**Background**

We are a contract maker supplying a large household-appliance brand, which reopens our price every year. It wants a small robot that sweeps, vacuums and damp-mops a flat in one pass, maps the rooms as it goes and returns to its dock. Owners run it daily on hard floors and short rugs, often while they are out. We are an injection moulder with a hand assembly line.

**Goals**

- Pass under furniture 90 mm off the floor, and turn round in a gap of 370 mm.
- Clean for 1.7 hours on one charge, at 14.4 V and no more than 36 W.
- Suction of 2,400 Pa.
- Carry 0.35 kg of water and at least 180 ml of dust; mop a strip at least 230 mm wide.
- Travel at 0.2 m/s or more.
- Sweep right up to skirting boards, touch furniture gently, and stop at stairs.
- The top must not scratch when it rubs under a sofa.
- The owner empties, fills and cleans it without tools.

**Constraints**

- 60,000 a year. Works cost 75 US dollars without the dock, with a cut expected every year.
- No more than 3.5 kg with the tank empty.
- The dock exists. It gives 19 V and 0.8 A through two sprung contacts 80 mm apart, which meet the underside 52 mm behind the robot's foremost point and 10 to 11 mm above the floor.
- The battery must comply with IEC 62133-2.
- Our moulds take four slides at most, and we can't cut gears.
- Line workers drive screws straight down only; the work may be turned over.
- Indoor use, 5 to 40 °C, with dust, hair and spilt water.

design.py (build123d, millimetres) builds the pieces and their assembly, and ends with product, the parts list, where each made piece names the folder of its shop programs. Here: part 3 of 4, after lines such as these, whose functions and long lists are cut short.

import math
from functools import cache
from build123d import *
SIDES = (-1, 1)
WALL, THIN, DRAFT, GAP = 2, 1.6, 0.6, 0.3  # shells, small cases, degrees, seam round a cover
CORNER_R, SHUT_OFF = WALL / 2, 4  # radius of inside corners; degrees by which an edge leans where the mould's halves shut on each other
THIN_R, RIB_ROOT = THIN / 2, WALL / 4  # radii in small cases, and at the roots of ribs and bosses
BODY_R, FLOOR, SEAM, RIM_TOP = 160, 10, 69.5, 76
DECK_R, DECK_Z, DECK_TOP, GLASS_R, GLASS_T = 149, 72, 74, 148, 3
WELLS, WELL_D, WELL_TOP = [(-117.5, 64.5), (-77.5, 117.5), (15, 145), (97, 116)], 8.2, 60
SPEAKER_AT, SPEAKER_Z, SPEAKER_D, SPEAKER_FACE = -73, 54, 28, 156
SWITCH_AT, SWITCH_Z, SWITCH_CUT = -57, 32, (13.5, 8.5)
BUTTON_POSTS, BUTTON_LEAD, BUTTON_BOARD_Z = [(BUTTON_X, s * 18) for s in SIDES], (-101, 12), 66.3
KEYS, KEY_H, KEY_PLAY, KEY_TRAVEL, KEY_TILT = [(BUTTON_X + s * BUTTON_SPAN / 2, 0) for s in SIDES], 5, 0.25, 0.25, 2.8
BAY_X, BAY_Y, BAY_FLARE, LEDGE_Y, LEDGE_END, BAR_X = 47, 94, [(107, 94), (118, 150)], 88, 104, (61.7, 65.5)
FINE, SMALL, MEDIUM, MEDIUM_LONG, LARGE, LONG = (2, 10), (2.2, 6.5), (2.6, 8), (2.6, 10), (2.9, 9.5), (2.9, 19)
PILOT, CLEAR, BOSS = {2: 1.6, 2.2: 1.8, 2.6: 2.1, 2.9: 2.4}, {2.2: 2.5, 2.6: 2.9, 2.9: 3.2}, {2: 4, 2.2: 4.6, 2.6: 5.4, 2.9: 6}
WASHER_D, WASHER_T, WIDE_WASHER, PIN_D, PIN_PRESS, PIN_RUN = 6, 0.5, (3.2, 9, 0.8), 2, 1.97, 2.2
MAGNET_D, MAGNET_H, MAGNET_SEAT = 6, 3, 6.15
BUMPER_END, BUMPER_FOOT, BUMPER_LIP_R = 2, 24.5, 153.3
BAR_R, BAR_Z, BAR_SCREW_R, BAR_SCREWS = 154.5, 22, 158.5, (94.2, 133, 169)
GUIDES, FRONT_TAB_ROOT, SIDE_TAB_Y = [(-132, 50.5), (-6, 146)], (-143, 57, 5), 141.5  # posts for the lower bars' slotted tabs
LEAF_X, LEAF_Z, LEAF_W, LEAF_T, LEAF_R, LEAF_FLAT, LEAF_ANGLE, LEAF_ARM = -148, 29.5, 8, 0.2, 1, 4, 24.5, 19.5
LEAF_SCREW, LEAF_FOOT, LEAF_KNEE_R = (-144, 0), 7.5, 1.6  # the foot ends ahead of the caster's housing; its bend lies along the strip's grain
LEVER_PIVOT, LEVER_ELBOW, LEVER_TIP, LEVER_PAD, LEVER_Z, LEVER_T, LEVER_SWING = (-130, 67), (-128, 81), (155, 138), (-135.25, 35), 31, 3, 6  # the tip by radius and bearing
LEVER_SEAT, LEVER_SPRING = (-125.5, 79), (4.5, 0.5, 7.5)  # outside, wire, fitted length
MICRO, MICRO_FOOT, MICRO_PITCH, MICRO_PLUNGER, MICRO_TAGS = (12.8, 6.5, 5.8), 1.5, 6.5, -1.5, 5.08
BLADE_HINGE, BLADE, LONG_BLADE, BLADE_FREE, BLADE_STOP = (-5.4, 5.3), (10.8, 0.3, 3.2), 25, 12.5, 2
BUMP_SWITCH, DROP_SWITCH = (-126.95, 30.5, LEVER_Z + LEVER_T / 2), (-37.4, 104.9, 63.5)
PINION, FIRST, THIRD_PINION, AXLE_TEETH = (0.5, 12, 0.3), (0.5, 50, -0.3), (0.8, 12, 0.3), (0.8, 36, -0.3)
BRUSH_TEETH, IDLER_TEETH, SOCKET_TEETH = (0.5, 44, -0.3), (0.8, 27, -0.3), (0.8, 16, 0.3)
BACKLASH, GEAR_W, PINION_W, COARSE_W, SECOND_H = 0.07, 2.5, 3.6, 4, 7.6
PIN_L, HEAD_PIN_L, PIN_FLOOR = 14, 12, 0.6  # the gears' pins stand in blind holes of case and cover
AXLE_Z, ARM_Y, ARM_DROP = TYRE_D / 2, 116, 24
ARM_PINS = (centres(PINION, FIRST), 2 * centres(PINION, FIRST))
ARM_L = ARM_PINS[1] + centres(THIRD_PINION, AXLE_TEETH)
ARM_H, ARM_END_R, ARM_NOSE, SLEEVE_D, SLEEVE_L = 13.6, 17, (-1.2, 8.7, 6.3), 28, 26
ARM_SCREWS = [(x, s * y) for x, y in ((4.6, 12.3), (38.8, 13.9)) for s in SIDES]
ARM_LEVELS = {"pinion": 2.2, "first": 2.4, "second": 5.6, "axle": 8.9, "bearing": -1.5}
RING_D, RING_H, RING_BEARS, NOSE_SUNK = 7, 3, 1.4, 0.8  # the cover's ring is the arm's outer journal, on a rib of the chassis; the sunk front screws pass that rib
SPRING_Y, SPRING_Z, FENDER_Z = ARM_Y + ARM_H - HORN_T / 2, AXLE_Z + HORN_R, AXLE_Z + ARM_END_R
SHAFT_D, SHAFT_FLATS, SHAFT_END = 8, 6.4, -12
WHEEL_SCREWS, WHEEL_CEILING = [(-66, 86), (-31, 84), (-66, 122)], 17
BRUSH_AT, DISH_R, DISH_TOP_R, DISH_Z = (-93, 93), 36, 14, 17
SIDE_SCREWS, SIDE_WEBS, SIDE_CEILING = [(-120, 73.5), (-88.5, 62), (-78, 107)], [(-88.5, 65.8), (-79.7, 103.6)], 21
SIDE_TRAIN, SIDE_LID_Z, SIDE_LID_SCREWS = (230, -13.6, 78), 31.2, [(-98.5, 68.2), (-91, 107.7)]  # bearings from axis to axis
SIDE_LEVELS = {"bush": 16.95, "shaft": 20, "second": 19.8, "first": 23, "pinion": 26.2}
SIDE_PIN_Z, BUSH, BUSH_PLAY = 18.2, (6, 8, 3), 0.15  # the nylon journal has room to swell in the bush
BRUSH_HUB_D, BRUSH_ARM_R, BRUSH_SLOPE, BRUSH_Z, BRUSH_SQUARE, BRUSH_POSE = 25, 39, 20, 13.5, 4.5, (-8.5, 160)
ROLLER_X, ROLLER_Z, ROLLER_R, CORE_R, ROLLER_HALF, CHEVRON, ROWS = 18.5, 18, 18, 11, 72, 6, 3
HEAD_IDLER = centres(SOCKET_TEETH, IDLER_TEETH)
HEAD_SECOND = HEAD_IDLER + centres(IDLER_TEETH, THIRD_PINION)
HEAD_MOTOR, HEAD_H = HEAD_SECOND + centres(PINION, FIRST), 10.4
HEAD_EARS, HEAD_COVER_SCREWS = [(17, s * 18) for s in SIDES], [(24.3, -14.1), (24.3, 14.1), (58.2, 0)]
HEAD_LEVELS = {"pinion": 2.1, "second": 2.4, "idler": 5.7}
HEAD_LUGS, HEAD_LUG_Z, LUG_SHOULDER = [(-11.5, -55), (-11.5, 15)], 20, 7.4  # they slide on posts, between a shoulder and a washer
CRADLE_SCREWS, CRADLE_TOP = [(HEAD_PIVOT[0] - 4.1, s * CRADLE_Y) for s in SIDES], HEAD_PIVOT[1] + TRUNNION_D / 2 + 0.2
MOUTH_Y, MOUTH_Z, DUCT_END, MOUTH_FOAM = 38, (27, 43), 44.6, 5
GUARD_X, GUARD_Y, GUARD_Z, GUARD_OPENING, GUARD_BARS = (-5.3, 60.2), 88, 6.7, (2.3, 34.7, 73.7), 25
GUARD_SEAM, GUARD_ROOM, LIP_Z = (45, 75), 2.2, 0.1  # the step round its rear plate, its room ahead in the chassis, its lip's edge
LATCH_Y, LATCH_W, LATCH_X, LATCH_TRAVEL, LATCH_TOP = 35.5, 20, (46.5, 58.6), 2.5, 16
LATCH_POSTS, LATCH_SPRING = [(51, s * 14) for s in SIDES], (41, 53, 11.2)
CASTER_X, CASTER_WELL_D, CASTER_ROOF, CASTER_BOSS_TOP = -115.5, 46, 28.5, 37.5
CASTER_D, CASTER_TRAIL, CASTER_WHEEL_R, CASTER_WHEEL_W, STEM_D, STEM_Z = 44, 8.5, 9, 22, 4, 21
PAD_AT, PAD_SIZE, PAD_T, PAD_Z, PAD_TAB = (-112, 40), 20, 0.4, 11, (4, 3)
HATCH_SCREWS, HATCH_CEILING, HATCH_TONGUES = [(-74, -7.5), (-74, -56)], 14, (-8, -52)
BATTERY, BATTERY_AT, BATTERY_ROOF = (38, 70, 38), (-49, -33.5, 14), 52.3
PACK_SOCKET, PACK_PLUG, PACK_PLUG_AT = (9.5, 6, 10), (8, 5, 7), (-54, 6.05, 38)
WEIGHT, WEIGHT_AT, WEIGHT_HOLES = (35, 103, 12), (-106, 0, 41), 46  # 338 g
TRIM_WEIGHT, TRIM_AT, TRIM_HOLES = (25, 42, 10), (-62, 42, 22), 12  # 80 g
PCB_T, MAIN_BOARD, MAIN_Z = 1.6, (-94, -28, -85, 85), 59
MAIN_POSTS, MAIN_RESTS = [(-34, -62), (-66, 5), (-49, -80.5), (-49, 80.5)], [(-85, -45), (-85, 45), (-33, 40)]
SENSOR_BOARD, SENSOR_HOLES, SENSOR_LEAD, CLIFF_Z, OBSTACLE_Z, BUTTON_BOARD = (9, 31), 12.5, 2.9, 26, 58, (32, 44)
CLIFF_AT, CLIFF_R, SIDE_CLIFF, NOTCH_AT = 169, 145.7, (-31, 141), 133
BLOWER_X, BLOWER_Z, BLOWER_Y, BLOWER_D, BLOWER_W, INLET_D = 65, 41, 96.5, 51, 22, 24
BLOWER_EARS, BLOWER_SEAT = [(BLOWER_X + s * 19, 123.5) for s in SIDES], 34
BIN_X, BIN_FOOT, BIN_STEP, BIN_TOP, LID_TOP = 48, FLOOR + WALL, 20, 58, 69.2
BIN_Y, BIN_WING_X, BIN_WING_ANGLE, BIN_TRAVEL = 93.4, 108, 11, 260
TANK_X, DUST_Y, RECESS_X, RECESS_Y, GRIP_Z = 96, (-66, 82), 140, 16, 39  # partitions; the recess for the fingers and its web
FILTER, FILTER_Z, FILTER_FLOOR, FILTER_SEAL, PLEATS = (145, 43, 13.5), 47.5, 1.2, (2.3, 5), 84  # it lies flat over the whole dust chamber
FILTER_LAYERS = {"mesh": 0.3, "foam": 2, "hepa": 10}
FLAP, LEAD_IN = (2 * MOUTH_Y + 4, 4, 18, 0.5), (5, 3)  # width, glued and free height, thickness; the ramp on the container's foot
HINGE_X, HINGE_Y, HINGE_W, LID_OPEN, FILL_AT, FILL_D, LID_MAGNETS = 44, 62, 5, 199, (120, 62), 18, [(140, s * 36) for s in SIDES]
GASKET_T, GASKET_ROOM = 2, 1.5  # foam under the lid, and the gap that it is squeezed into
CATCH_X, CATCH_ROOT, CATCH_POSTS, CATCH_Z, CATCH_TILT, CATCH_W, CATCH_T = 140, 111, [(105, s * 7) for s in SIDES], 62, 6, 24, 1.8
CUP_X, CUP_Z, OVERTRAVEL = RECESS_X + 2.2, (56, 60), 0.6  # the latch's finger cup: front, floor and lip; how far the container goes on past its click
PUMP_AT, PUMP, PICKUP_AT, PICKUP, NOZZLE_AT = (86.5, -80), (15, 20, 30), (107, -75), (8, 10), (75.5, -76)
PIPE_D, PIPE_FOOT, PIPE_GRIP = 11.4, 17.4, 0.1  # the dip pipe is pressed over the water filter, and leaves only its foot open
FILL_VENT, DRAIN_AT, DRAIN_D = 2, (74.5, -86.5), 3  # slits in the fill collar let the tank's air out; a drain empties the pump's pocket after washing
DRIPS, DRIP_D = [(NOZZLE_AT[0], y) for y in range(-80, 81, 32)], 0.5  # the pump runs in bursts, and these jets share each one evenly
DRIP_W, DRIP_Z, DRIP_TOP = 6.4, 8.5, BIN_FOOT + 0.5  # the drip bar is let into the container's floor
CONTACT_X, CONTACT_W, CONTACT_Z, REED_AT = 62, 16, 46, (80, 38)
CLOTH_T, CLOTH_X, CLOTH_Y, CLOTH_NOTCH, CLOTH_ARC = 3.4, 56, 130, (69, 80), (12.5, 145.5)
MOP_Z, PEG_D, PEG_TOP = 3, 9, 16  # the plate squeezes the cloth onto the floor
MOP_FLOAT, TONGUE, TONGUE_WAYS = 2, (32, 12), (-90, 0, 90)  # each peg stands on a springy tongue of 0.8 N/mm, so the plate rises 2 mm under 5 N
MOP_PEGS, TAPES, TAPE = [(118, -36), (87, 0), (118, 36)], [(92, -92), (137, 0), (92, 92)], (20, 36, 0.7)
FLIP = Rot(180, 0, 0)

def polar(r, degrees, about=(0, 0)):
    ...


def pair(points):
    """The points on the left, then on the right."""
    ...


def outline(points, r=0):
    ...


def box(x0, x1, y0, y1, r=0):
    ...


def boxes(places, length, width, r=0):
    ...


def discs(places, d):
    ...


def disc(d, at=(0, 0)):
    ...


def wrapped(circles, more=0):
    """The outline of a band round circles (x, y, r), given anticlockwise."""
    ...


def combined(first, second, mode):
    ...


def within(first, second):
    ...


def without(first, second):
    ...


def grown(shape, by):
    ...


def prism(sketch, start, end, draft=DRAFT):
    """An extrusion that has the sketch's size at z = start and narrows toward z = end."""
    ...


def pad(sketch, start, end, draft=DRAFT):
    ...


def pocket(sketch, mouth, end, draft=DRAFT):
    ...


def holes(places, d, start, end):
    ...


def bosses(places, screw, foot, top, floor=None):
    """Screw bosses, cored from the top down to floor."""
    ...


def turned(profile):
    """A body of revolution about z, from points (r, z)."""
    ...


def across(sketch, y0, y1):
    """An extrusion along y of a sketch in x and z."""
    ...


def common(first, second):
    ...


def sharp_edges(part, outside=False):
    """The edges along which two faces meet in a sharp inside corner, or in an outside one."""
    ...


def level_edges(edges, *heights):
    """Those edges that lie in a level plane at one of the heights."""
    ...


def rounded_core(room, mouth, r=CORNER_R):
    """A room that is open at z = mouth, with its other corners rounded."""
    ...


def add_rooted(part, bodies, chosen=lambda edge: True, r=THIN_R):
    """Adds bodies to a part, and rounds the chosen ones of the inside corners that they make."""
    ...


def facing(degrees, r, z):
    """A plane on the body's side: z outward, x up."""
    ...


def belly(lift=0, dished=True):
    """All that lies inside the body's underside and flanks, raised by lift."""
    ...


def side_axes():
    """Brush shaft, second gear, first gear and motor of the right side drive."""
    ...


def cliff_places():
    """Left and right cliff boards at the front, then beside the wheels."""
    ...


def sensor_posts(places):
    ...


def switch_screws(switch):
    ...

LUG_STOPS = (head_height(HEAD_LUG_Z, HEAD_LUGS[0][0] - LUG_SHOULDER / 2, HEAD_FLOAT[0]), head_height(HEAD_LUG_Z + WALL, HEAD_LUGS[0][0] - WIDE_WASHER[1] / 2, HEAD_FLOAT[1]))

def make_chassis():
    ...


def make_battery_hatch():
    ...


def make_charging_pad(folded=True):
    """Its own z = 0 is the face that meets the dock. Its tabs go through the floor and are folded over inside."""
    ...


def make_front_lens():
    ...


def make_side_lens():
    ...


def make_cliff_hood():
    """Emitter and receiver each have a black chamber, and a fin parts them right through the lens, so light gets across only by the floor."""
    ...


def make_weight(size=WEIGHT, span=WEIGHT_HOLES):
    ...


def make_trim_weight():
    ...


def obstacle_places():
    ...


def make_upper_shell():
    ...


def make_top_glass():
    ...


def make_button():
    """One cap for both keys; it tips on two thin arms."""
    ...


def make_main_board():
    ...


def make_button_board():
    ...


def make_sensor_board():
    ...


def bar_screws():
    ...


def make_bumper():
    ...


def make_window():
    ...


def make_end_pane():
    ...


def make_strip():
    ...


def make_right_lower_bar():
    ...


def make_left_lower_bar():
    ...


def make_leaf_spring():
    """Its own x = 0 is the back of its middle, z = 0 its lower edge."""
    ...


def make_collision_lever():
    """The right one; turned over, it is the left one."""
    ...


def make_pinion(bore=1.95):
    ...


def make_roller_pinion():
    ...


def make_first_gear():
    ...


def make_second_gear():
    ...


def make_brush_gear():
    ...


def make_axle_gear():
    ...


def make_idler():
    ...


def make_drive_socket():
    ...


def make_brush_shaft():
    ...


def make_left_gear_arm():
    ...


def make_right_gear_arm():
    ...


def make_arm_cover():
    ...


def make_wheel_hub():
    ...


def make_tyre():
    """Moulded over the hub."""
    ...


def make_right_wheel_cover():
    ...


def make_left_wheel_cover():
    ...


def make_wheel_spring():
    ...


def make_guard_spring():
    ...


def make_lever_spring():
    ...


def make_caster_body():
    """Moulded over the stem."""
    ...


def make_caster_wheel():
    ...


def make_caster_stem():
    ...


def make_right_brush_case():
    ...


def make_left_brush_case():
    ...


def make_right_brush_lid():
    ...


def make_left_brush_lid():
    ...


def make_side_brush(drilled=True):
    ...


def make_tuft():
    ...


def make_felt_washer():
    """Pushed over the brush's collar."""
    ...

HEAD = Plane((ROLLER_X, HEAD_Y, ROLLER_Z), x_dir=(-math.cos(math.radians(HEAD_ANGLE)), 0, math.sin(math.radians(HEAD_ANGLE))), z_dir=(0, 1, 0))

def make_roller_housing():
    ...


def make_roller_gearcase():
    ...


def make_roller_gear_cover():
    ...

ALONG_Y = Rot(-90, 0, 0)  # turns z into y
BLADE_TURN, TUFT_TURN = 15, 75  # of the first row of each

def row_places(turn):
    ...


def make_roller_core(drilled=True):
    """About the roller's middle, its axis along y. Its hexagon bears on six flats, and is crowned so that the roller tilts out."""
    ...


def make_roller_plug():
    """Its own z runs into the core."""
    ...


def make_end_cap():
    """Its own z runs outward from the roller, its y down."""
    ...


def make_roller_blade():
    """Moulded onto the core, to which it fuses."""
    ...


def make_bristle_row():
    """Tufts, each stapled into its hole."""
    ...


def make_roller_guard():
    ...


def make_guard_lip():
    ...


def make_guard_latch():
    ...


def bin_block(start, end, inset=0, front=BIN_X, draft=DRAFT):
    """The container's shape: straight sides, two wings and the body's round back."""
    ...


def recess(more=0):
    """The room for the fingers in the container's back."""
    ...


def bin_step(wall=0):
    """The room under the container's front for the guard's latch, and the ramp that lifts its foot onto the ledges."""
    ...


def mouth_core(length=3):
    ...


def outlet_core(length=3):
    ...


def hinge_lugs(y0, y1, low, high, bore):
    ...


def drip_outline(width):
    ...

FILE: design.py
def make_container():
    floor, side, (left, right) = BIN_FOOT + WALL, BIN_Y - WALL, DUST_Y
    with BuildPart() as tub:
        add(bin_block(BIN_TOP, BIN_FOOT))
        add(belly(), mode=Mode.INTERSECT)
        add(bin_step(), mode=Mode.SUBTRACT)
        pocket(recess(), BIN_TOP, GRIP_Z + WALL)
        pocket(recess(0.1), BIN_FOOT, GRIP_Z)
        fillet(sharp_edges(tub.part), CORNER_R)
        pad(within(recess(0.5), without(disc(2 * BODY_R - 1), disc(2 * BODY_R - 5))), GRIP_Z, GRIP_Z - 4)  # lip to pull by
        tank = common(bin_block(BIN_TOP - WALL, floor, 2.3, TANK_X), belly(WALL + 0.2)) - prism(recess(2.5), floor, BIN_TOP)
        add(rounded_core(tank, BIN_TOP - WALL), mode=Mode.SUBTRACT)  # 350 ml of water
        add(bin_block(BIN_TOP, BIN_TOP - WALL, 1.5, TANK_X, 0) - prism(recess(1.3), floor, BIN_TOP, 0), mode=Mode.SUBTRACT)  # rebate for the tank cover
        pocket(boxes([(TANK_X + 1.5, 0)], 1, 6), BIN_TOP, BIN_TOP - WALL, 0)  # and the vestige of its gate
        # the dust chamber, of 260 ml with its filter; the shaft down which clean air goes to the blower; the pump's dry pocket
        for y0, y1, r in ((left, right, 3), (right + 1.4, side, 1.6), (-side, left - 1.4, 1.6)):
            add(rounded_core(prism(box(BIN_X + WALL, TANK_X, y0, y1, r), BIN_TOP, floor) - bin_step(WALL), BIN_TOP), mode=Mode.SUBTRACT)
        pad(discs(MOP_PEGS, PEG_D + 3.6), floor, PEG_TOP + 1.8)
        fillet(level_edges(sharp_edges(tub.part), floor), THIN_R)
        for x, foot in ((BIN_X + 3.5, BIN_STEP + 1), (TANK_X - 1.5, floor - 1)):  # the filter rests on these
            pad(boxes([(x, left + 12), (x, right - 12)], 4.6, 1.9), foot, FILTER_Z)
        fillet(sharp_edges(tub.part).filter_by(Axis.Z, tolerance=2 * DRAFT).filter_by(lambda edge: edge.length > 20), RIB_ROOT)
        pad(without(boxes([PUMP_AT], PUMP[0] + 3.4, PUMP[1] + 3.4), boxes([PUMP_AT], PUMP[0] + 0.3, PUMP[1] + 0.3)), floor, floor + 3, 0)
        ring = without(disc(PICKUP[0] + 3, PICKUP_AT), disc(PICKUP[0] + 0.2, PICKUP_AT))
        pad(without(ring, boxes([PICKUP_AT], 3, 12)), floor, floor + 3, 0)  # slit, so that the last water reaches the filter
        pad(disc(5.8, NOZZLE_AT), floor, floor + 4)  # the pump's tube is pushed in here
        pocket(disc(2.9, NOZZLE_AT), BIN_FOOT, floor + 4)
        pocket(disc(DRAIN_D, DRAIN_AT), BIN_FOOT, floor)
        pocket(drip_outline(DRIP_W + 0.1), BIN_FOOT, DRIP_TOP, 0)
        pad(discs(MOP_PEGS, MAGNET_D + 3.8), PEG_TOP, PEG_TOP + MAGNET_H + 1.8)
        pocket(discs(MOP_PEGS, PEG_D + 0.15), BIN_FOOT, PEG_TOP)
        pocket(discs(MOP_PEGS, PEG_D + 3), BIN_FOOT, BIN_FOOT + 1.6, 45)
        holes(MOP_PEGS, MAGNET_SEAT, PEG_TOP, PEG_TOP + MAGNET_H)
        pocket(boxes([(CONTACT_X, -side - 1)], CONTACT_W + 0.2, 5), BIN_TOP, CONTACT_Z)
        hinge_lugs(HINGE_Y + 0.2, HINGE_Y + HINGE_W, BIN_TOP - 6, BIN_TOP, PIN_PRESS)
        add([mouth_core(), outlet_core()], mode=Mode.SUBTRACT)
    return tub.part


def make_drip_bar(drilled=True):
    """A channel under the container's floor, which the pump fills and which spreads the water across the mop."""
    with BuildPart() as bar:
        pad(drip_outline(DRIP_W), DRIP_TOP, DRIP_Z)
        pocket(drip_outline(3), DRIP_TOP, DRIP_Z + 1.5, 0)
        if drilled:
            holes(DRIPS, DRIP_D, DRIP_Z, DRIP_TOP)
    return bar.part


def make_tank_cover():
    low, filter_top, bore = BIN_TOP - WALL, BIN_FOOT + WALL + PICKUP[1], PICKUP[0] - PIPE_GRIP
    with BuildPart() as cover:
        add(bin_block(low, BIN_TOP, 1.55, TANK_X, 0))
        pocket(recess(1.35), low, BIN_TOP, 0)
        pad(without(disc(FILL_D + 3, FILL_AT), boxes([FILL_AT], FILL_VENT, 2 * FILL_D)), low, low - 3, 0)  # fill collar
        pad(discs(CATCH_POSTS, BOSS[SMALL[0]]), low, low - 1.4, 0)
        bosses(CATCH_POSTS, SMALL, BIN_TOP, CATCH_Z, low + 0.3)
        pad(box(CATCH_ROOT - 2, CATCH_ROOT - 0.4, -CATCH_W / 2, CATCH_W / 2), BIN_TOP, CATCH_Z)  # the latch bends over this rib
        pad(discs(LID_MAGNETS, 9), low, low - 2.6, 0)
        holes(LID_MAGNETS, MAGNET_SEAT, BIN_TOP, BIN_TOP - MAGNET_H)
        holes([FILL_AT], FILL_D, low - 3, BIN_TOP)
        pad(disc(PIPE_D, PICKUP_AT), low, PIPE_FOOT)  # dip pipe
        holes([PICKUP_AT], bore, PIPE_FOOT, filter_top)
        pocket(disc(bore + 0.8, PICKUP_AT), PIPE_FOOT, PIPE_FOOT + 0.8, 30)  # lead-in for the water filter
        pocket(disc(bore, PICKUP_AT), filter_top, low - 1)
        holes([PICKUP_AT], 2.7, low - 1, BIN_TOP)  # grips the pump's 3 mm tube
    return cover.part


def make_fill_plug():
    r = FILL_D / 2
    with BuildPart() as plug:
        add(turned([(0.4, 2), (r + 3, 2), (r + 3, 0), (r + 0.25, 0), (r + 0.25, -4), (r - 0.5, -5), (r - 1.6, -5), (r - 1.8, 0), (0.4, 0)]))  # with a breather hole too fine to drip
        pad(box(-4, 4, -r - 10, -r, 2), 0, 2, 0)
    return plug.part


def make_lid():
    roof, notch = LID_TOP - 1.8, lambda more: box(CATCH_X - 9 + more, 170, -RECESS_Y - more, RECESS_Y + more)
    well = lambda more: wrapped([(*FILL_AT, FILL_D / 2 + 4.5), (FILL_AT[0], FILL_AT[1] - FILL_D, 8)], more)
    with BuildPart() as lid:
        add(bin_block(BIN_TOP, LID_TOP))
        chamfer(lid.edges().group_by(Axis.Z)[-1].sort_by(Axis.X)[0], 1.2)  # leads it in under the shell
        add(bin_block(BIN_TOP, roof, 1.8), mode=Mode.SUBTRACT)
        add(common(prism(notch(1.9), roof, BIN_TOP), bin_block(BIN_TOP, roof, 0.5)))
        pad(well(THIN), roof, BIN_TOP + GAP)  # the tank is filled through this well, with the dust shut in
        pad(without(box(BIN_X + 1, TANK_X + 1.5, DUST_Y[0] - 1.5, BAY_Y - 1), box(BIN_X - 5, TANK_X - 0.1, DUST_Y[0] + 0.1, BAY_Y + 5, 2)), roof, BIN_TOP)
        pad(discs(LID_MAGNETS, 9), roof, BIN_TOP)
        fillet(sharp_edges(lid.part), CORNER_R)
        pocket(notch(0), LID_TOP, BIN_TOP)  # for the latch
        pocket(well(0), LID_TOP, BIN_TOP)
        holes(LID_MAGNETS, MAGNET_SEAT, BIN_TOP, BIN_TOP + MAGNET_H)
        pocket(discs(LID_MAGNETS, 4.6), BIN_TOP + MAGNET_H, roof)
        pocket(gasket_outline(0.5), BIN_TOP, BIN_TOP + GASKET_ROOM, 0)
        hinge_lugs(HINGE_Y - HINGE_W, HINGE_Y, BIN_TOP + GASKET_ROOM, BIN_TOP + 6, PIN_RUN)
    return lid.part


def gasket_outline(more=0, r=0):
    return box(BIN_X + 0.1 - more, TANK_X + 2.5 + more, DUST_Y[0] - 2.5 - more, BIN_Y - 0.1 + more, r)


def make_lid_gasket():
    """Seals the rim round the clean side of the filter."""
    with BuildPart() as gasket:
        pad(without(gasket_outline(0, 2.5), gasket_outline(-3, 2)), 0, GASKET_T, 0)
    return gasket.part


def make_container_latch():
    """A leaf: about 5 N in its cup lets the container go, and the same finger draws it out by the cup's lip. The hook's face leans as it swings, and its ramp rises at 30 degrees."""
    half, leaf, top, (floor, lip) = CATCH_W / 2, CATCH_Z + CATCH_T, DECK_Z - 0.3, CUP_Z
    face = CATCH_X - OVERTRAVEL
    hook = (box(face - 1.4, CATCH_X + 0.3, 2 - half, half - 2), boxes(pair([(CATCH_X - 4.5, 6)]), 6, 1.5))
    ramp = polar(9, 210, (face - 0.8, top))
    cup = lambda less: within(box(CUP_X + less, 170, 1.5 + less - RECESS_Y, RECESS_Y - 1.5 - less), disc(2 * (BODY_R - 0.3 - less)))
    with BuildPart() as latch:
        pad(cup(0), CATCH_Z, floor - THIN)
        pocket(cup(THIN), CATCH_Z, floor)
        pocket(box(CUP_X + THIN - 0.1, 170, -RECESS_Y, RECESS_Y), CATCH_Z, lip, 0)
        pad(box(CATCH_POSTS[0][0] - 4, CUP_X + THIN - 0.1, -half, half), CATCH_Z, leaf, 0)
        for shape in hook:
            add(common(prism(shape, leaf, DECK_Z), across(outline([(ramp[0], leaf), (CATCH_X + 1.5, leaf), (face, top), (face - 0.8, top), ramp]), -half, half)))
        holes(CATCH_POSTS, CLEAR[SMALL[0]], CATCH_Z, leaf)
    return latch.part


def make_filter_frame():
    """Its own x runs toward the clean shaft."""
    length, width, deep = FILTER
    with BuildPart() as frame:
        pad(boxes([(0, 0)], length, width, 1.5), deep, 0)
        pocket(boxes([(0, 0)], length - 2.8, width - 2.8), deep, FILTER_FLOOR)
        with GridLocations((length - 4) / 6, (width - 4) / 2, 6, 2):
            pocket(boxes([(0, 0)], (length - 4) / 6 - 1.5, (width - 4) / 2 - 1.5), 0, FILTER_FLOOR, 0)
        pad(boxes(pair([(0, width / 2 - 0.7)]), 30, 1.4), deep, deep + 5.5)  # tabs to pull it out by
        pad(box(length / 2 - 1, length / 2 + 7, -6, 6), deep - THIN, deep, 0)  # upside down, it stands on this ear and the lid can't shut
    return frame.part


def make_filter_seal():
    """Soft foam, squeezed by a third all round: no air passes the filter, and it stays in when the container is tipped."""
    (length, width, _), (thick, high) = FILTER, FILTER_SEAL
    inside = boxes([(0, 0)], length - 0.15, width - 0.15, 1.4)
    with BuildPart() as seal:
        pad(without(grown(inside, thick), inside), 0, high, 0)
    return seal.part


def filter_sheet(layer):
    with BuildPart() as sheet:
        pad(boxes([(0, 0)], FILTER[0] - 3.1, FILTER[1] - 3.1), 0, FILTER_LAYERS[layer], 0)
    return sheet.part


def make_filter_foam():
    return filter_sheet("foam")


def make_hepa_filter():
    length, high, deep = FILTER[0] - 3, FILTER[1] - 3, FILTER_LAYERS["hepa"]
    pleats = [((length - 2) * (k / PLEATS - 0.5), 0.5 + (deep - 2) * (k % 2)) for k in range(PLEATS + 1)]
    with BuildPart() as hepa:
        pad(without(boxes([(0, 0)], length, high), boxes([(0, 0)], length - 2.2, high - 2.2)), 0, deep, 0)
        add(across(outline(pleats + [(x, z + 1) for x, z in pleats[::-1]]), 1 - high / 2, high / 2 - 1))
    return hepa.part


def make_mouth_gasket():
    opening = boxes([(0, 0)], 2 * MOUTH_Y, MOUTH_Z[1] - MOUTH_Z[0], 2)
    with BuildPart() as gasket:
        pad(without(grown(opening, MOUTH_FOAM), opening), 0, MOUTH_FOAM, 0)
    return gasket.part


def make_mouth_flap():
    """It hangs inside the mouth from y = 0 and keeps the dust in; about 30 Pa of suction lifts it."""
    width, glued, free, thick = FLAP
    with BuildPart() as flap:
        pad(box(-width / 2, width / 2, -free, glued, 1.5), 0, thick, 0)
    return flap.part


def make_inlet_gasket():
    with BuildPart() as gasket:
        pad(without(disc(INLET_D + 8), disc(INLET_D)), 0, 4.5, 0)
    return gasket.part


def cloth_outline():
    (x, y), (centre, r) = CLOTH_NOTCH, CLOTH_ARC
    front = outline([(CLOTH_X, -CLOTH_Y), (170, -CLOTH_Y), (170, CLOTH_Y), (CLOTH_X, CLOTH_Y), (CLOTH_X, y + 2), (x, y), (x, -y), (CLOTH_X, -y - 2)], 5)
    return within(front, disc(2 * r, (centre, 0)))


def make_cloth():
    with BuildPart() as cloth:
        pad(cloth_outline(), 0, CLOTH_T, 0)
    return cloth.part


def make_mop_plate():
    top, shape = MOP_Z + THIN, without(grown(cloth_outline(), -1.5), box(0, BAR_X[0], -GUARD_Y - 1, GUARD_Y + 1, 2))
    (length, width), tongue_z = TONGUE, top + MOP_FLOAT - 0.3
    with BuildPart() as plate:
        pad(shape, MOP_Z, top + 1.6, 1)
        pocket(grown(shape, -1.4), top + 1.6, top, 0)
        pad(boxes(TAPES, TAPE[0] + 3.4, TAPE[1] + 3.4), top, top + 2 * TAPE[2], 0)
        pocket(boxes(TAPES, TAPE[0] + 0.4, TAPE[1] + 0.4), MOP_Z, MOP_Z + 2 * TAPE[2], 0)
        pocket(boxes(DRIPS, 4, 10, 1.5), MOP_Z, top, 0)  # the jets wet the cloth through these
        add_rooted(plate, [prism(boxes(pair([(96, 25), (96, 60)]), 22, 1.3), top, BIN_FOOT - MOP_FLOAT)], r=RIB_ROOT)  # these meet the container at the end of the float
        for peg, way in zip(MOP_PEGS, TONGUE_WAYS):
            place = Pos(peg) * Rot(0, 0, way)
            pocket(place * box(-width / 2 - 1.3, length, -width / 2 - 1.3, width / 2 + 1.3), MOP_Z, top, 0)
            pad(place * box(length, length + WALL, -width / 2, width / 2), top, tongue_z, 0)
            pad(place * box(-width / 2, length + WALL, -width / 2, width / 2), tongue_z, tongue_z + THIN, 0)
        add_rooted(plate, [prism(discs(MOP_PEGS, PEG_D), tongue_z + THIN, PEG_TOP - 0.7)])  # the pegs take the drag, and their magnets the weight; three of them fit one way only
        pad(discs(MOP_PEGS, PEG_D - 0.2), PEG_TOP - 0.7, PEG_TOP, 25)
        holes(MOP_PEGS, MAGNET_SEAT, PEG_TOP, PEG_TOP - MAGNET_H)
        add([rounded_core(prism(disc(5, peg), PEG_TOP - MAGNET_H, tongue_z + THIN), PEG_TOP - MAGNET_H, THIN_R) for peg in MOP_PEGS], mode=Mode.SUBTRACT)
    return plate.part


# ---------------------------------------------------------------- bought parts


def make_screw(d, length):
    """A pan head, thread-forming screw."""
    head, high = 0.95 * d, 0.83 * d
    with BuildPart() as screw:
        add(turned([(0, -length), (0.1 * d, -length), (d / 2, 0.8 * d - length), (d / 2, 0), (head, 0), (head, 0.55 * high), (0.65 * head, high), (0, high)]))
        pocket(combined(boxes([(0, 0)], d, 0.22 * d), boxes([(0, 0)], 0.22 * d, d), Mode.ADD), high, 0.4 * high, 0)
    return screw.part


def make_machine_screw(d, length):
    return turned([(0, -length), (0.38 * d, -length), (d / 2, 0.12 * d - length), (d / 2, 0), (d, 0), (d, 0.36 * d), (0.6 * d, 0.8 * d), (0, 0.8 * d)])


def make_ring(bore, d, width):
    return turned([(bore / 2, 0), (d / 2, 0), (d / 2, width), (bore / 2, width)])


def make_pin(d, length):
    return turned([(0, 0), (0.4 * d, 0), (d / 2, 0.1 * d), (d / 2, length - 0.1 * d), (0.4 * d, length), (0, length)])


def make_clip():
    with BuildPart() as clip:
        pad(without(disc(7), disc(3.2)), 0, 0.6, 0)
        pocket(outline([(0, -1.3), (4, -2), (4, 2), (0, 1.3)]), 0, 0.6, 0)
    return clip.part


def make_motor(d, length, boss, shaft, screws, thread, encoder=False):
    """A can motor: its face on z = 0, its screws along y."""
    with BuildPart() as motor:
        pad(disc(d), 0, 3 - length, 0)
        fillet(motor.edges().group_by(Axis.Z)[-1], 0.9)
        pad(disc(d - 1), 3 - length, -length, 0)
        pad(disc(boss[0]), 0, boss[1], 0)
        pad(disc(boss[0]), -length, -length - 2, 0)
        pad(boxes([(s * d / 3, 0) for s in SIDES], 0.4, 2.5), -length, -length - 3, 0)
        if encoder:
            pad(disc(d - 2), -length - 2, -length - 3.2, 0)
            pad(disc(10), -length - 3.2, -length - 6.5, 0)
            pad(box(-10, -5.5, -6, 6), -length - 3.2, -length - 7.8, 0)  # socket for the lead
        holes([(0, 0)], shaft + 0.04, boss[1], -3)
        holes([(0, s * screws) for s in SIDES], thread, 0, -4)
    return motor.part


def make_motor_shaft(d, length):
    return turned([(0, -2.9), (d / 2, -2.9), (d / 2, length - 0.2), (d / 2 - 0.2, length), (0, length)])


def make_blower():
    """Its own z runs from the inlet face outward, its y down."""
    ear_y = BLOWER_Z - BLOWER_SEAT - 1
    with BuildPart() as blower:
        pad(disc(BLOWER_D), 0, BLOWER_W, 0)
        pad(box(-10, 10, -BLOWER_D / 2, -14.5), 0, BLOWER_W + 14, 0)  # outlet, toward the grille
        pad(disc(28), BLOWER_W, BLOWER_W + 11, 0)
        holes([(0, 0)], BLOWER_D - 3, 1.5, BLOWER_W - 1.5)
        pocket(box(-8.5, 8.5, 1.5 - BLOWER_D / 2, -16), 1.5, BLOWER_W + 14, 0)
        holes([(0, 0)], INLET_D - 2, 0, 2)
        holes([(0, 0)], 3.04, BLOWER_W - 2, BLOWER_W + 8)
        for x, y in BLOWER_EARS:
            at = (x - BLOWER_X, y - BLOWER_Y)
            add(across(without(box(at[0] - 3.8, at[0] + 3.8, BLOWER_W - 1, at[1] + 3.8), disc(CLEAR[MEDIUM[0]], at)), ear_y - 2, ear_y))
    return blower.part


def make_impeller():
    with BuildPart() as impeller:
        add(turned([(0, 8), (3, 10), (6, 16), (20, 17), (20, 18.5), (1.5, 18.5), (1.5, BLOWER_W + 7.9), (0, BLOWER_W + 7.9)]))
        add(turned([(11, 2.2), (12, 2.2), (20, 8), (20, 9), (11, 3.4)]))
        with PolarLocations(0, 9):
            add(common(prism(outline([(9, -0.4), (17, 9), (16.4, 9.6), (8.4, 0.2)]), 3, 17.5, 0), turned([(0, 18), (0, 3), (11.5, 3), (20, 8.5), (20, 18)])))
    return impeller.part


def make_block(size, r=1):
    with BuildPart() as block:
        pad(boxes([(0, 0)], *size[:2], r), 0, size[2], 0)
    return block.part


def make_battery():
    """Four 18650 cells in a sleeve, with their protection board."""
    length, width, high = BATTERY
    return across(box(-length / 2, length / 2, 0, high, 9), -width / 2, width / 2)


def make_pump():
    with BuildPart() as pump:
        add(make_block(PUMP))
        pad(discs([(0, s * 5) for s in SIDES], 2), PUMP[2], PUMP[2] + 4, 0)
    return pump.part


def make_contact(depth, springs=0):
    """Half of the pump's sliding connector: it drops into a notch of a wall; its own y runs away from the other half."""
    with BuildPart() as block:
        pad(box(-CONTACT_W / 2, CONTACT_W / 2, 0, depth), 0, 11, 0)
        pad(box(-CONTACT_W / 2 - 2, CONTACT_W / 2 + 2, depth, depth + 2.5), 0, 11, 0)
        if springs:
            for z in (2, 6.5):
                pad(outline([(-5, 0), (-1, -springs), (1, -springs), (5, 0)]), z, z + 2.5, 0)
    return block.part


def make_microswitch():
    """Its broad middle plane on z = 0, its blade toward +y."""
    length, high, thick = MICRO
    with BuildPart() as case:
        pad(box(-length / 2, length / 2, -MICRO_FOOT, high - MICRO_FOOT), -thick / 2, thick / 2, 0)
        chamfer(case.edges().filter_by(Axis.Z), 0.4)
        holes([(s * MICRO_PITCH / 2, 0) for s in SIDES], 2, -thick, thick)
        pad(boxes([(x, -MICRO_FOOT - 1.75) for x in (-MICRO_TAGS, 0, MICRO_TAGS)], 0.5, 3.5), -0.6, 0.6, 0)
        pocket(box(MICRO_PLUNGER - 1.25, MICRO_PLUNGER + 1.25, 2.2, high), -0.85, 0.85, 0)
        holes([BLADE_HINGE], 1.3, -BLADE[2] / 2 - 0.1, BLADE[2] / 2 + 0.1)
    return case.part


def make_switch_blade(slope, length=BLADE[0]):
    """With the plunger that follows it."""
    _, thick, wide = BLADE
    with BuildPart() as blade:
        pad(combined(disc(1.2), box(0, length, -thick / 2, thick / 2), Mode.ADD), -wide / 2, wide / 2, 0)
        add(across(disc(1.6, (MICRO_PLUNGER - BLADE_HINGE[0], 0)), -2.1, 0))
    return Pos(*BLADE_HINGE) * Rot(0, 0, slope) * blade.part


def make_key_switch():
    with BuildPart() as case:
        pad(boxes([(0, 0)], 6, 6, 0.4), 0, 3.5, 0)
        pad(boxes(pair([(s * 3.7, 2.25) for s in SIDES]), 1.6, 0.7), 0, 0.3, 0)
        holes([(0, 0)], 3.5, 2.2, 3.5)
    return case.part


def make_key_stem():
    return turned([(0, 2.7), (1.7, 2.7), (1.7, KEY_H), (0, KEY_H)])


def make_main_switch():
    length, width = SWITCH_CUT
    with BuildPart() as housing:
        pad(boxes([(0, 0)], 15, 10.5, 1), 0, 1.5, 0)
        pad(boxes([(0, 0)], length - 0.3, width - 0.7), 0, -10.5, 0)
        for s in SIDES:  # snap wedges
            add(across(outline([(s * (length / 2 - 0.2), -1.9), (s * (length / 2 + 0.5), -2.4), (s * (length / 2 - 0.2), -7)]), -1.9, 1.9))
        pocket(boxes([(0, 0)], length - 2.3, width - 1.9), -3.5, 2, 0)
        add(across(disc(1.3, (0, 0.75)), 0.55 - width / 2, width / 2 - 0.55), mode=Mode.SUBTRACT)
        pad(boxes([(0, 0), (5, 0)], 0.8, 2.8), -10.5, -16.5, 0)
    return housing.part


def make_rocker():
    """Drawn switched on."""
    with BuildPart() as rocker:
        with Locations(Location((0, 0, 0.75), (0, 11, 0))):
            add(across(within(disc(10.8), outline([(0, 1), (5.5, 2.1), (5.5, -2), (-5.5, -2), (-5.5, 2.1)])), -3.15, 3.15))
            add(across(disc(1.2), -3.65, 3.65))
    return rocker.part


def make_speaker():
    r = SPEAKER_D / 2
    return turned([(0, -1.4), (r - 2, -0.6), (r - 2, 0), (r, 0), (r, -2.8), (r - 3, -2.8), (6.8, -3.2), (6.8, -5), (0, -5)])


# ---------------------------------------------------------------- places


def meshed(turn, driver, follower, way):
    """The follower's turn that puts its teeth into the driver's gaps; way is the bearing from driver to follower."""
    return way + 180 + (180 - (turn - way) * driver[1]) / follower[1]


def arm_place(s, x=0, y=0, z=0, turn=0):
    return Plane((-ARM_L, s * ARM_Y, AXLE_Z), x_dir=(1, 0, 0), z_dir=(0, s, 0)).location * Pos(x, y, z) * Rot(0, 0, turn)


def head_place(x=0, y=0, z=0, turn=0):
    return HEAD.location * Pos(x, y, z) * Rot(0, 0, turn)


def side_place(s, k, z):
    """Axis k of a side drive, turned so that its gears mesh."""
    turn = BRUSH_POSE[s > 0]
    for way in SIDE_TRAIN[:k]:
        turn = meshed(turn, BRUSH_TEETH, PINION, s * way)
    x, y = side_axes()[k]
    return Pos(x, s * y, z) * Rot(0, 0, turn)


def switch_place(switch, s):
    """It lies flat, its blade ahead of it and pointing outward."""
    x, y, z = switch
    return Plane((x, s * y, z), x_dir=(0, s, 0), z_dir=(0, 0, s)).location


def down(places, z):
    """Screws driven from above, their heads at z."""
    return [Pos(x, y, z) for x, y in places]


def up(places, z):
    return [Pos(x, y, z) * FLIP for x, y in places]


SECOND_TURN = meshed(0, AXLE_TEETH, THIRD_PINION, 180)
FIRST_TURN = meshed(SECOND_TURN, FIRST, PINION, 180)
IDLER_TURN = meshed(0, SOCKET_TEETH, IDLER_TEETH, 0)
HEAD_SECOND_TURN = meshed(IDLER_TURN, IDLER_TEETH, THIRD_PINION, 0)
ROLLER = Pos(ROLLER_X, 0, ROLLER_Z)
OUTWARD = lambda x, y, z: Plane((x, y, z), x_dir=(1, 0, 0), z_dir=(0, math.copysign(1, y), 0)).location
REARWARD = lambda x, y, z: Plane((x, y, z), x_dir=(0, 1, 0), z_dir=(1, 0, 0)).location
FILTER_AT = Pos((BIN_X + WALL + TANK_X) / 2, sum(DUST_Y) / 2, FILTER_Z) * Rot(0, 0, 90)
FLAP_AT = Pos(BIN_X + WALL, 0, BIN_TOP) * Rot(0, -DRAFT, 0) * REARWARD(0, 0, MOUTH_Z[1] - BIN_TOP)
MAIN_SWITCH_AT = facing(SWITCH_AT, BODY_R - 0.3, SWITCH_Z).location
BLOWER_AT = OUTWARD(BLOWER_X, BLOWER_Y, BLOWER_Z)
MOTOR_Z = SIDE_LID_Z + THIN

if __name__ == "__main__":
    fine, small, medium, medium_long, large, long = (make_screw(*size) for size in (FINE, SMALL, MEDIUM, MEDIUM_LONG, LARGE, LONG))
    m2, m25, m3 = (make_machine_screw(d, 4) for d in (2, 2.5, 3))
    washer, wide_washer, magnet = make_ring(2.7, WASHER_D, WASHER_T), make_ring(*WIDE_WASHER), make_pin(MAGNET_D, MAGNET_H)
    gear_pin, short_pin, hinge_pin = make_pin(PIN_D, PIN_L), make_pin(PIN_D, HEAD_PIN_L), make_pin(PIN_D, 2 * HINGE_W + 2)
    pinion, first_gear, second_gear, axle_gear = make_pinion(), make_first_gear(), make_second_gear(), make_axle_gear()
    brush_gear, brush_shaft, side_brush, tuft = make_brush_gear(), make_brush_shaft(), make_side_brush(), make_tuft()
    wheel_motor, brush_motor = make_motor(24.4, 30.8, (6.4, 1.6), 2, 8.5, 3, True), make_motor(24.4, 18.4, (6.4, 1.6), 2, 8.5, 2)
    motor_shaft, microswitch, sensor_board = make_motor_shaft(2, 6.7), make_microswitch(), make_sensor_board()
    arm_cover, hub, tyre, wheel_spring = make_arm_cover(), make_wheel_hub(), make_tyre(), make_wheel_spring()
    lever, charging_pad, front_lens, side_lens = make_collision_lever(), make_charging_pad(), make_front_lens(), make_side_lens()
    blade, bristles, tape, hood = make_roller_blade(), make_bristle_row(), make_block(TAPE), make_cliff_hood()
    assembly = Compound(children=[
        Location() * make_chassis(),  # Chassis-1
        Location() * make_upper_shell(),  # Upper shell-1
        Location() * make_top_glass(),  # Top glass-1
        *[place * large for place in up(pair(WELLS), WELL_TOP - WALL)],  # Shell screw
        Location() * make_button(),  # Button-1
        Pos(0, 0, BUTTON_BOARD_Z) * make_button_board(),  # Button board-1
        *[place * make_key_switch() for place in down(KEYS, BUTTON_BOARD_Z + PCB_T)],  # Key switch
        *[place * make_key_stem() for place in down(KEYS, BUTTON_BOARD_Z + PCB_T)],  # Key stem
        *[place * small for place in up(BUTTON_POSTS, BUTTON_BOARD_Z)],  # Button screw
        *[place * Pos(0, 0, OBSTACLE_Z + PCB_T) * FLIP * sensor_board for place in obstacle_places()],  # Obstacle board
        *[place * small for place in up(sensor_posts(obstacle_places()), OBSTACLE_Z)],  # Obstacle screw
        Pos(0, 0, MAIN_Z) * make_main_board(),  # Main board-1
        *[place * small for place in down(MAIN_POSTS, MAIN_Z + PCB_T)],  # Board screw
        *[Rot(0, 0, s * CLIFF_AT) * front_lens for s in SIDES],  # Front lens
        *[Pos(0, (s - 1) * SIDE_CLIFF[1]) * side_lens for s in SIDES],  # Side lens
        *[place * hood for place in cliff_places()],  # Cliff hood
        *[place * Pos(0, 0, CLIFF_Z + PCB_T) * FLIP * sensor_board for place in cliff_places()],  # Cliff board
        *[place * small for place in down(sensor_posts(cliff_places()), CLIFF_Z + PCB_T)],  # Cliff screw
        *[place * charging_pad for place in down(pair([PAD_AT]), PAD_Z - PAD_T)],  # Charging pad
        Pos(BATTERY_AT) * make_battery(),  # Battery-1
        Pos(PACK_PLUG_AT) * make_block(PACK_SOCKET),  # Battery socket-1
        Pos(PACK_PLUG_AT) * FLIP * make_block(PACK_PLUG),  # Battery plug-1
        Location() * make_battery_hatch(),  # Battery hatch-1

        *[place * small for place in up(HATCH_SCREWS, HATCH_CEILING - THIN)],  # Hatch screw
        Pos(WEIGHT_AT) * make_weight(),  # Counterweight-1
        Pos(TRIM_AT) * make_trim_weight(),  # Trim weight-1
        *[Pos(at) * Pos(0, s * span, size[2]) * long for at, span, size in ((WEIGHT_AT, WEIGHT_HOLES, WEIGHT), (TRIM_AT, TRIM_HOLES, TRIM_WEIGHT)) for s in SIDES],  # Weight screw
        MAIN_SWITCH_AT * make_main_switch(),  # Main switch-1
        MAIN_SWITCH_AT * make_rocker(),  # Rocker-1
        facing(SPEAKER_AT, SPEAKER_FACE, SPEAKER_Z).location * make_speaker(),  # Speaker-1
        Pos(CONTACT_X, -BAY_Y - 0.15, CONTACT_Z) * Rot(0, 0, 180) * make_contact(1.85, 0.7),  # Pump connector-1
        OUTWARD(REED_AT[0], -BAY_Y - 2.05, REED_AT[1]) * make_block((14, 4, 3.5)),  # Container sensor-1
        # bumper
        Location() * make_bumper(),  # Bumper-1
        Location() * make_window(),  # Window-1
        Location() * make_end_pane(),  # End pane-1
        Location() * make_strip(),  # Strip-1
        Location() * make_left_lower_bar(),  # Left lower bar-1
        Location() * make_right_lower_bar(),  # Right lower bar-1
        *[place * small for place in up(pair(bar_screws()), BAR_Z + 1.3)],  # Bar screw
        *[place * wide_washer for place in down(pair(GUIDES), BUMPER_FOOT + 0.2)],  # Guide washer
        *[place * small for place in down(pair(GUIDES), BUMPER_FOOT + 0.2 + WIDE_WASHER[2])],  # Guide screw
        Pos(LEAF_X, 0, LEAF_Z) * make_leaf_spring(),  # Leaf spring-1
        Pos(*LEAF_SCREW, LEAF_Z - LEAF_KNEE_R) * small,  # Leaf screw-1
        *[Pos(LEVER_PIVOT[0], s * LEVER_PIVOT[1], LEVER_Z + LEVER_T / 2) * Rot(90 - 90 * s, 0, 0) * lever for s in SIDES],  # Collision lever
        *[REARWARD(x, y, LEVER_Z + LEVER_T / 2) * make_lever_spring() for x, y in pair([LEVER_SEAT])],  # Lever spring
        *[place * washer for place in down(pair([LEVER_PIVOT]), LEVER_Z + LEVER_T + 0.2)],  # Lever washer
        *[place * small for place in down(pair([LEVER_PIVOT]), LEVER_Z + LEVER_T + 0.2 + WASHER_T)],  # Lever screw
        *[switch_place(BUMP_SWITCH, s) * microswitch for s in SIDES],  # Bump switch
        *[switch_place(BUMP_SWITCH, s) * make_switch_blade(BLADE_STOP) for s in SIDES],  # Bump blade
        *[place * fine for place in down(switch_screws(BUMP_SWITCH), BUMP_SWITCH[2] + MICRO[2] / 2)],  # Bump screw
        # wheels
        arm_place(-1) * make_left_gear_arm(),  # Left gear arm-1
        arm_place(1) * make_right_gear_arm(),  # Right gear arm-1
        *[arm_place(s) * arm_cover for s in SIDES],  # Arm cover
        *[arm_place(s, x, y, ARM_H + THIN - NOSE_SUNK * (x < ARM_PINS[0])) * small for s in SIDES for x, y in ARM_SCREWS],  # Arm screw
        *[arm_place(s) * wheel_motor for s in SIDES],  # Wheel motor
        *[arm_place(s) * motor_shaft for s in SIDES],  # Wheel motor shaft
        *[arm_place(s, 0, k * 8.5, THIN) * m3 for s in SIDES for k in SIDES],  # Wheel motor screw
        *[arm_place(s, 0, 0, ARM_LEVELS["pinion"], meshed(FIRST_TURN, FIRST, PINION, 180)) * pinion for s in SIDES],  # Pinion
        *[arm_place(s, x, 0, PIN_FLOOR) * gear_pin for s in SIDES for x in ARM_PINS],  # Gear pin
        *[arm_place(s, ARM_PINS[0], 0, ARM_LEVELS["first"], FIRST_TURN) * first_gear for s in SIDES],  # First gear
        *[arm_place(s, ARM_PINS[1], 0, ARM_LEVELS["second"], SECOND_TURN) * second_gear for s in SIDES],  # Second gear
        *[arm_place(s, ARM_L) * axle_gear for s in SIDES],  # Axle gear
        *[arm_place(s, ARM_L, 0, ARM_LEVELS["bearing"]) * make_ring(10.8, 16, 5) for s in SIDES],  # Axle bearing outer
        *[arm_place(s, ARM_L, 0, ARM_LEVELS["bearing"]) * make_ring(8, 10.6, 5) for s in SIDES],  # Axle bearing inner
        *[arm_place(s, ARM_L) * hub for s in SIDES],  # Wheel hub
        *[arm_place(s, ARM_L) * tyre for s in SIDES],  # Tyre
        *[arm_place(s, ARM_L, 0, SHAFT_END - 1.8) * FLIP * medium for s in SIDES],  # Hub screw
        Location() * make_left_wheel_cover(),  # Left wheel cover-1
        Location() * make_right_wheel_cover(),  # Right wheel cover-1
        *[place * small for place in up(pair(WHEEL_SCREWS), WHEEL_CEILING - THIN)],  # Wheel cover screw
        *[REARWARD(-ARM_L, s * SPRING_Y, SPRING_Z) * wheel_spring for s in SIDES],  # Wheel spring
        *[switch_place(DROP_SWITCH, s) * microswitch for s in SIDES],  # Drop switch
        *[switch_place(DROP_SWITCH, s) * make_switch_blade(BLADE_FREE, LONG_BLADE) for s in SIDES],  # Drop blade
        *[place * fine for place in down(switch_screws(DROP_SWITCH), DROP_SWITCH[2] + MICRO[2] / 2)],  # Drop screw
        # caster
        Pos(CASTER_X, 0) * make_caster_body(),  # Caster body-1
        Pos(CASTER_X, 0) * make_caster_stem(),  # Caster stem-1
        Pos(CASTER_X, 0, CASTER_BOSS_TOP + 0.22) * make_clip(),  # Caster clip-1
        Pos(CASTER_X + CASTER_TRAIL, 0, CASTER_WHEEL_R) * ALONG_Y * make_caster_wheel(),  # Caster wheel-1
        Pos(CASTER_X + CASTER_TRAIL, -15, CASTER_WHEEL_R) * ALONG_Y * make_pin(2.5, 30),  # Caster axle-1
        # side brushes
        Location() * make_left_brush_case(),  # Left brush case-1
        Location() * make_right_brush_case(),  # Right brush case-1
        Location() * make_left_brush_lid(),  # Left brush lid-1
        Location() * make_right_brush_lid(),  # Right brush lid-1
        *[place * small for place in down(pair(SIDE_LID_SCREWS), MOTOR_Z)],  # Brush lid screw
        *[place * small for place in up(pair(SIDE_SCREWS), SIDE_CEILING - THIN)],  # Brush case screw
        *[place * brush_motor for place in up(pair(side_axes()[3:]), MOTOR_Z)],  # Brush motor
        *[place * motor_shaft for place in up(pair(side_axes()[3:]), MOTOR_Z)],  # Brush motor shaft
        *[place * Pos(0, k * 8.5) * m2 for place in up(pair(side_axes()[3:]), SIDE_LID_Z) for k in SIDES],  # Brush motor screw
        *[side_place(s, 3, SIDE_LEVELS["pinion"]) * pinion for s in SIDES],  # Pinion
        *[place * gear_pin for place in down(pair(side_axes()[1:3]), SIDE_PIN_Z)],  # Gear pin
        *[side_place(s, k, SIDE_LEVELS[level] + GEAR_W + PINION_W) * FLIP * brush_gear for s in SIDES for k, level in ((1, "second"), (2, "first"))],  # Brush gear
        *[side_place(s, 0, SIDE_LEVELS["bush"]) * make_ring(*BUSH) for s in SIDES],  # Brush bush
        *[side_place(s, 0, 0) * brush_shaft for s in SIDES],  # Brush shaft
        *[side_place(s, 0, DISH_Z - 1.05) * make_felt_washer() for s in SIDES],  # Felt washer
        *[side_place(s, 0, 0) * side_brush for s in SIDES],  # Side brush
        *[side_place(s, 0, 0) * Rot(0, 0, 120 * k) * tuft for s in SIDES for k in range(3)],  # Tuft
        # roller head
        Location() * make_roller_housing(),  # Roller housing-1
        *[place * wide_washer for place in down(HEAD_LUGS, LUG_STOPS[1]) + down(CRADLE_SCREWS, CRADLE_TOP)],  # Head washer
        *[place * Pos(0, 0, WIDE_WASHER[2]) * small for place in down(HEAD_LUGS, LUG_STOPS[1]) + down(CRADLE_SCREWS, CRADLE_TOP)],  # Head screw
        head_place() * make_roller_gearcase(),  # Roller gearcase-1
        head_place() * make_roller_gear_cover(),  # Roller gear cover-1
        *[head_place(x, y, THIN) * small for x, y in HEAD_EARS],  # Gearcase screw
        *[head_place(x, y, HEAD_H + THIN) * small for x, y in HEAD_COVER_SCREWS],  # Gear cover screw
        head_place(HEAD_MOTOR) * make_motor(27.7, 37.8, (10, 2), 2.3, 8, 2.5),  # Roller motor-1
        head_place(HEAD_MOTOR) * make_motor_shaft(2.3, 8),  # Roller motor shaft-1
        *[head_place(HEAD_MOTOR, k * 8, THIN) * m25 for k in SIDES],  # Roller motor screw
        head_place(HEAD_MOTOR, 0, HEAD_LEVELS["pinion"], meshed(HEAD_SECOND_TURN, FIRST, PINION, 0)) * make_roller_pinion(),  # Roller pinion-1
        *[head_place(x, 0, PIN_FLOOR) * short_pin for x in (HEAD_IDLER, HEAD_SECOND)],  # Roller gear pin
        head_place(HEAD_SECOND, 0, HEAD_LEVELS["second"], HEAD_SECOND_TURN) * second_gear,  # Second gear-3
        head_place(HEAD_IDLER, 0, HEAD_LEVELS["idler"], IDLER_TURN) * make_idler(),  # Idler-1
        head_place() * make_drive_socket(),  # Drive socket-1
        ROLLER * make_roller_core(),  # Roller core-1
        ROLLER * Pos(0, -ROLLER_HALF) * ALONG_Y * make_roller_plug(),  # Roller plug-1
        *[ROLLER * row * bristles for row in row_places(TUFT_TURN)],  # Bristle row
        *[ROLLER * row * blade for row in row_places(BLADE_TURN)],  # Roller blade
        Plane((ROLLER_X, -ROLLER_HALF - 3, ROLLER_Z), x_dir=(-1, 0, 0), z_dir=(0, -1, 0)).location * make_end_cap(),  # End cap-1
        OUTWARD(ROLLER_X, -ROLLER_HALF - 3, ROLLER_Z) * make_ring(5.8, 9, 4),  # Roller bearing outer-1
        OUTWARD(ROLLER_X, -ROLLER_HALF - 3, ROLLER_Z) * make_ring(4, 5.6, 4),  # Roller bearing inner-1
        Location() * make_roller_guard(),  # Roller guard-1
        REARWARD(GUARD_OPENING[1] + 1.5, 0, (GUARD_Z + LIP_Z) / 2) * make_guard_lip(),  # Guard lip-1
        Location() * make_guard_latch(),  # Guard latch-1
        REARWARD(LATCH_SPRING[0], 0, LATCH_SPRING[2]) * make_guard_spring(),  # Guard spring-1
        *[place * washer for place in down(LATCH_POSTS, LATCH_TOP + 0.2)],  # Latch washer
        *[place * small for place in down(LATCH_POSTS, LATCH_TOP + 0.2 + WASHER_T)],  # Latch screw
        # blower
        BLOWER_AT * make_blower(),  # Blower-1
        BLOWER_AT * make_impeller(),  # Impeller-1
        BLOWER_AT * FLIP * make_inlet_gasket(),  # Inlet gasket-1
        *[place * make_ring(2.9, 7, 1) for place in down(BLOWER_EARS, BLOWER_SEAT)],  # Blower damper
        *[place * medium_long for place in down(BLOWER_EARS, BLOWER_SEAT + 3)],  # Blower screw
        # container and mop
        Location() * make_container(),  # Container-1
        Location() * make_tank_cover(),  # Tank cover-1
        Location() * make_drip_bar(),  # Drip bar-1
        Pos(*FILL_AT, BIN_TOP) * make_fill_plug(),  # Fill plug-1
        Location() * make_lid(),  # Lid-1
        Pos(0, 0, BIN_TOP + GASKET_ROOM - GASKET_T) * make_lid_gasket(),  # Lid gasket-1
        *[OUTWARD(HINGE_X, s * (HINGE_Y - HINGE_W - 1), BIN_TOP) * hinge_pin for s in SIDES],  # Hinge pin
        *[place * magnet for z in (BIN_TOP - MAGNET_H, BIN_TOP) for place in down(LID_MAGNETS, z)],  # Lid magnet
        Location() * make_container_latch(),  # Container latch-1
        *[place * small for place in down(CATCH_POSTS, CATCH_Z + CATCH_T)],  # Catch screw
        FILTER_AT * make_filter_frame(),  # Filter frame-1
        FILTER_AT * Pos(0, 0, 3.5) * make_filter_seal(),  # Filter seal-1
        FILTER_AT * Pos(0, 0, FILTER_FLOOR) * filter_sheet("mesh"),  # Filter mesh-1
        FILTER_AT * Pos(0, 0, FILTER_FLOOR + FILTER_LAYERS["mesh"]) * make_filter_foam(),  # Filter foam-1
        FILTER_AT * Pos(0, 0, FILTER[2] - FILTER_LAYERS["hepa"]) * make_hepa_filter(),  # HEPA filter-1
        REARWARD(BIN_X + 0.25 - MOUTH_FOAM, 0, sum(MOUTH_Z) / 2) * make_mouth_gasket(),  # Mouth gasket-1
        FLAP_AT * make_mouth_flap(),  # Mouth flap-1
        Pos(*PUMP_AT, BIN_FOOT + WALL) * make_pump(),  # Pump-1
        Pos(*PICKUP_AT, BIN_FOOT + WALL) * make_pin(*PICKUP),  # Water filter-1
        Pos(CONTACT_X, -BIN_Y - 0.05, CONTACT_Z) * make_contact(2.2),  # Pump contacts-1
        OUTWARD(REED_AT[0] - 10, WALL + 3.25 - BIN_Y, REED_AT[1]) * magnet,  # Sensor magnet-1
        Location() * make_mop_plate(),  # Mop plate-1
        *[place * magnet for z in (PEG_TOP, PEG_TOP - MAGNET_H) for place in down(MOP_PEGS, z)],  # Mop magnet
        *[place * tape for place in down(TAPES, MOP_Z + TAPE[2])],  # Hook tape
        *[place * tape for place in down(TAPES, MOP_Z)],  # Loop tape
        Location() * make_cloth(),  # Cloth-1
    ])

    # ------------------------------------------------------------ the product

    WHITE, BLACK, SMOKE, TEAL, DARK_GLASS = "#e9e9eb plastic", "#1b1b1c plastic", "#3a3b3d plastic", "#3fb8b2 plastic", "#060607 plastic"
    SIDE_NAMES = (("left", -1, 1), ("right", 1, 2))  # name, sign of y, number of the copy
    X, Y, Z = [1, 0, 0], [0, 1, 0], [0, 0, 1]
    ABOVE, BELOW = [0, 0, 1], [0, 0, -1]

    def made(material, finish, *names, **more):
        return {name: {"folder": name.lower().replace(" ", "_"), "material": material, "finish": finish, **more} for name in names}

    def bought(what, *names, **more):
        return {name: {"bought": what, **more} for name in names}

    def copies(name, *numbers):
        return [f"{name}-{k}" for k in numbers]

    def first(name, count):
        return copies(name, *range(1, count + 1))

    def share(name, n, each):
        """One side's copies, where each side has so many."""
        return copies(name, *range((n - 1) * each + 1, n * each + 1))

    def tapped(d, pitch, y):
        return [{"male": False, "d": d, "pitch": pitch, "from": [0, s * y, 0], "to": [0, s * y, -3.5]} for s in SIDES]

    def at(place):
        return list(place.position)

    def hinge(name, on, where, axis, **more):
        return {"name": name, "type": "hinge", "on": on, "moves": name, "at": list(where), "axis": axis, **more}

    def slide(name, on, where, axis, travel, **more):
        return {"name": name, "type": "slide", "on": on, "moves": name, "at": list(where), "axis": axis, "range": travel, **more}

    def gears(follows, drive, follower, driver, between):
        return {"follows": follows, "drive": drive, "ratio": -driver[1] / follower[1], "between": between}

    def put(names, way=None, travel=None, **more):
        return {"put": [names] if isinstance(names, str) else names, **({"from": way, "travel": travel} if way else {}), **more}

    WHEEL_MOTOR, BRUSH_MOTOR = "brushed DC motor 370, 12 V 3 W, 4500 rpm, knurled shaft, with Hall encoder", "brushed DC motor 310, 12 V 1 W, 7500 rpm, knurled shaft"
    ROLLER_MOTOR, BLOWER = "brushed DC motor 385, 12 V 7 W, 9500 rpm, short knurled shaft", "suction motor, brushless, with centrifugal fan and driver, 14.4 V 20 W, 2400 Pa"
    MICROSWITCH, LONG_MICROSWITCH = "lever microswitch 12.8 x 6.5 x 5.8, 3 A 125 V, 0.8 N", "lever microswitch 12.8 x 6.5 x 5.8, lever 25, 3 A 125 V, 0.3 N"
    ROCKER = "rectangular rocker switch 15 x 10.5, cut-out 13.5 x 8.5, 1-pole, 6 A"
    pieces = {
        **made("ABS", WHITE, "Chassis", "Upper shell", "Bumper", "Left lower bar", "Right lower bar", "Battery hatch", "Left wheel cover", "Right wheel cover", "Left brush case", "Right brush case", "Roller guard"),
        **made("ABS", BLACK, "Left gear arm", "Right gear arm", "Wheel hub", "Roller housing", "Filter frame", "Cliff hood"),
        **made("ABS", SMOKE, "Container", "Tank cover", "Drip bar", "Mop plate"),
        **made("ABS", "#85878b plastic", "Lid"),
        **made("ABS", TEAL, "Roller core", "Roller plug"),
        **made("PC", WHITE, "Button"),
        **made("PC", DARK_GLASS, "Window", "End pane", "Front lens", "Side lens"),
        **made("acetal (POM)", "#f2f0e6 plastic", "First gear", "Axle gear", "Brush gear", "Roller pinion", "Idler", "Collision lever", "End cap"),
        **made("acetal (POM)", BLACK, "Left brush lid", "Right brush lid", "Roller gearcase", "Roller gear cover"),
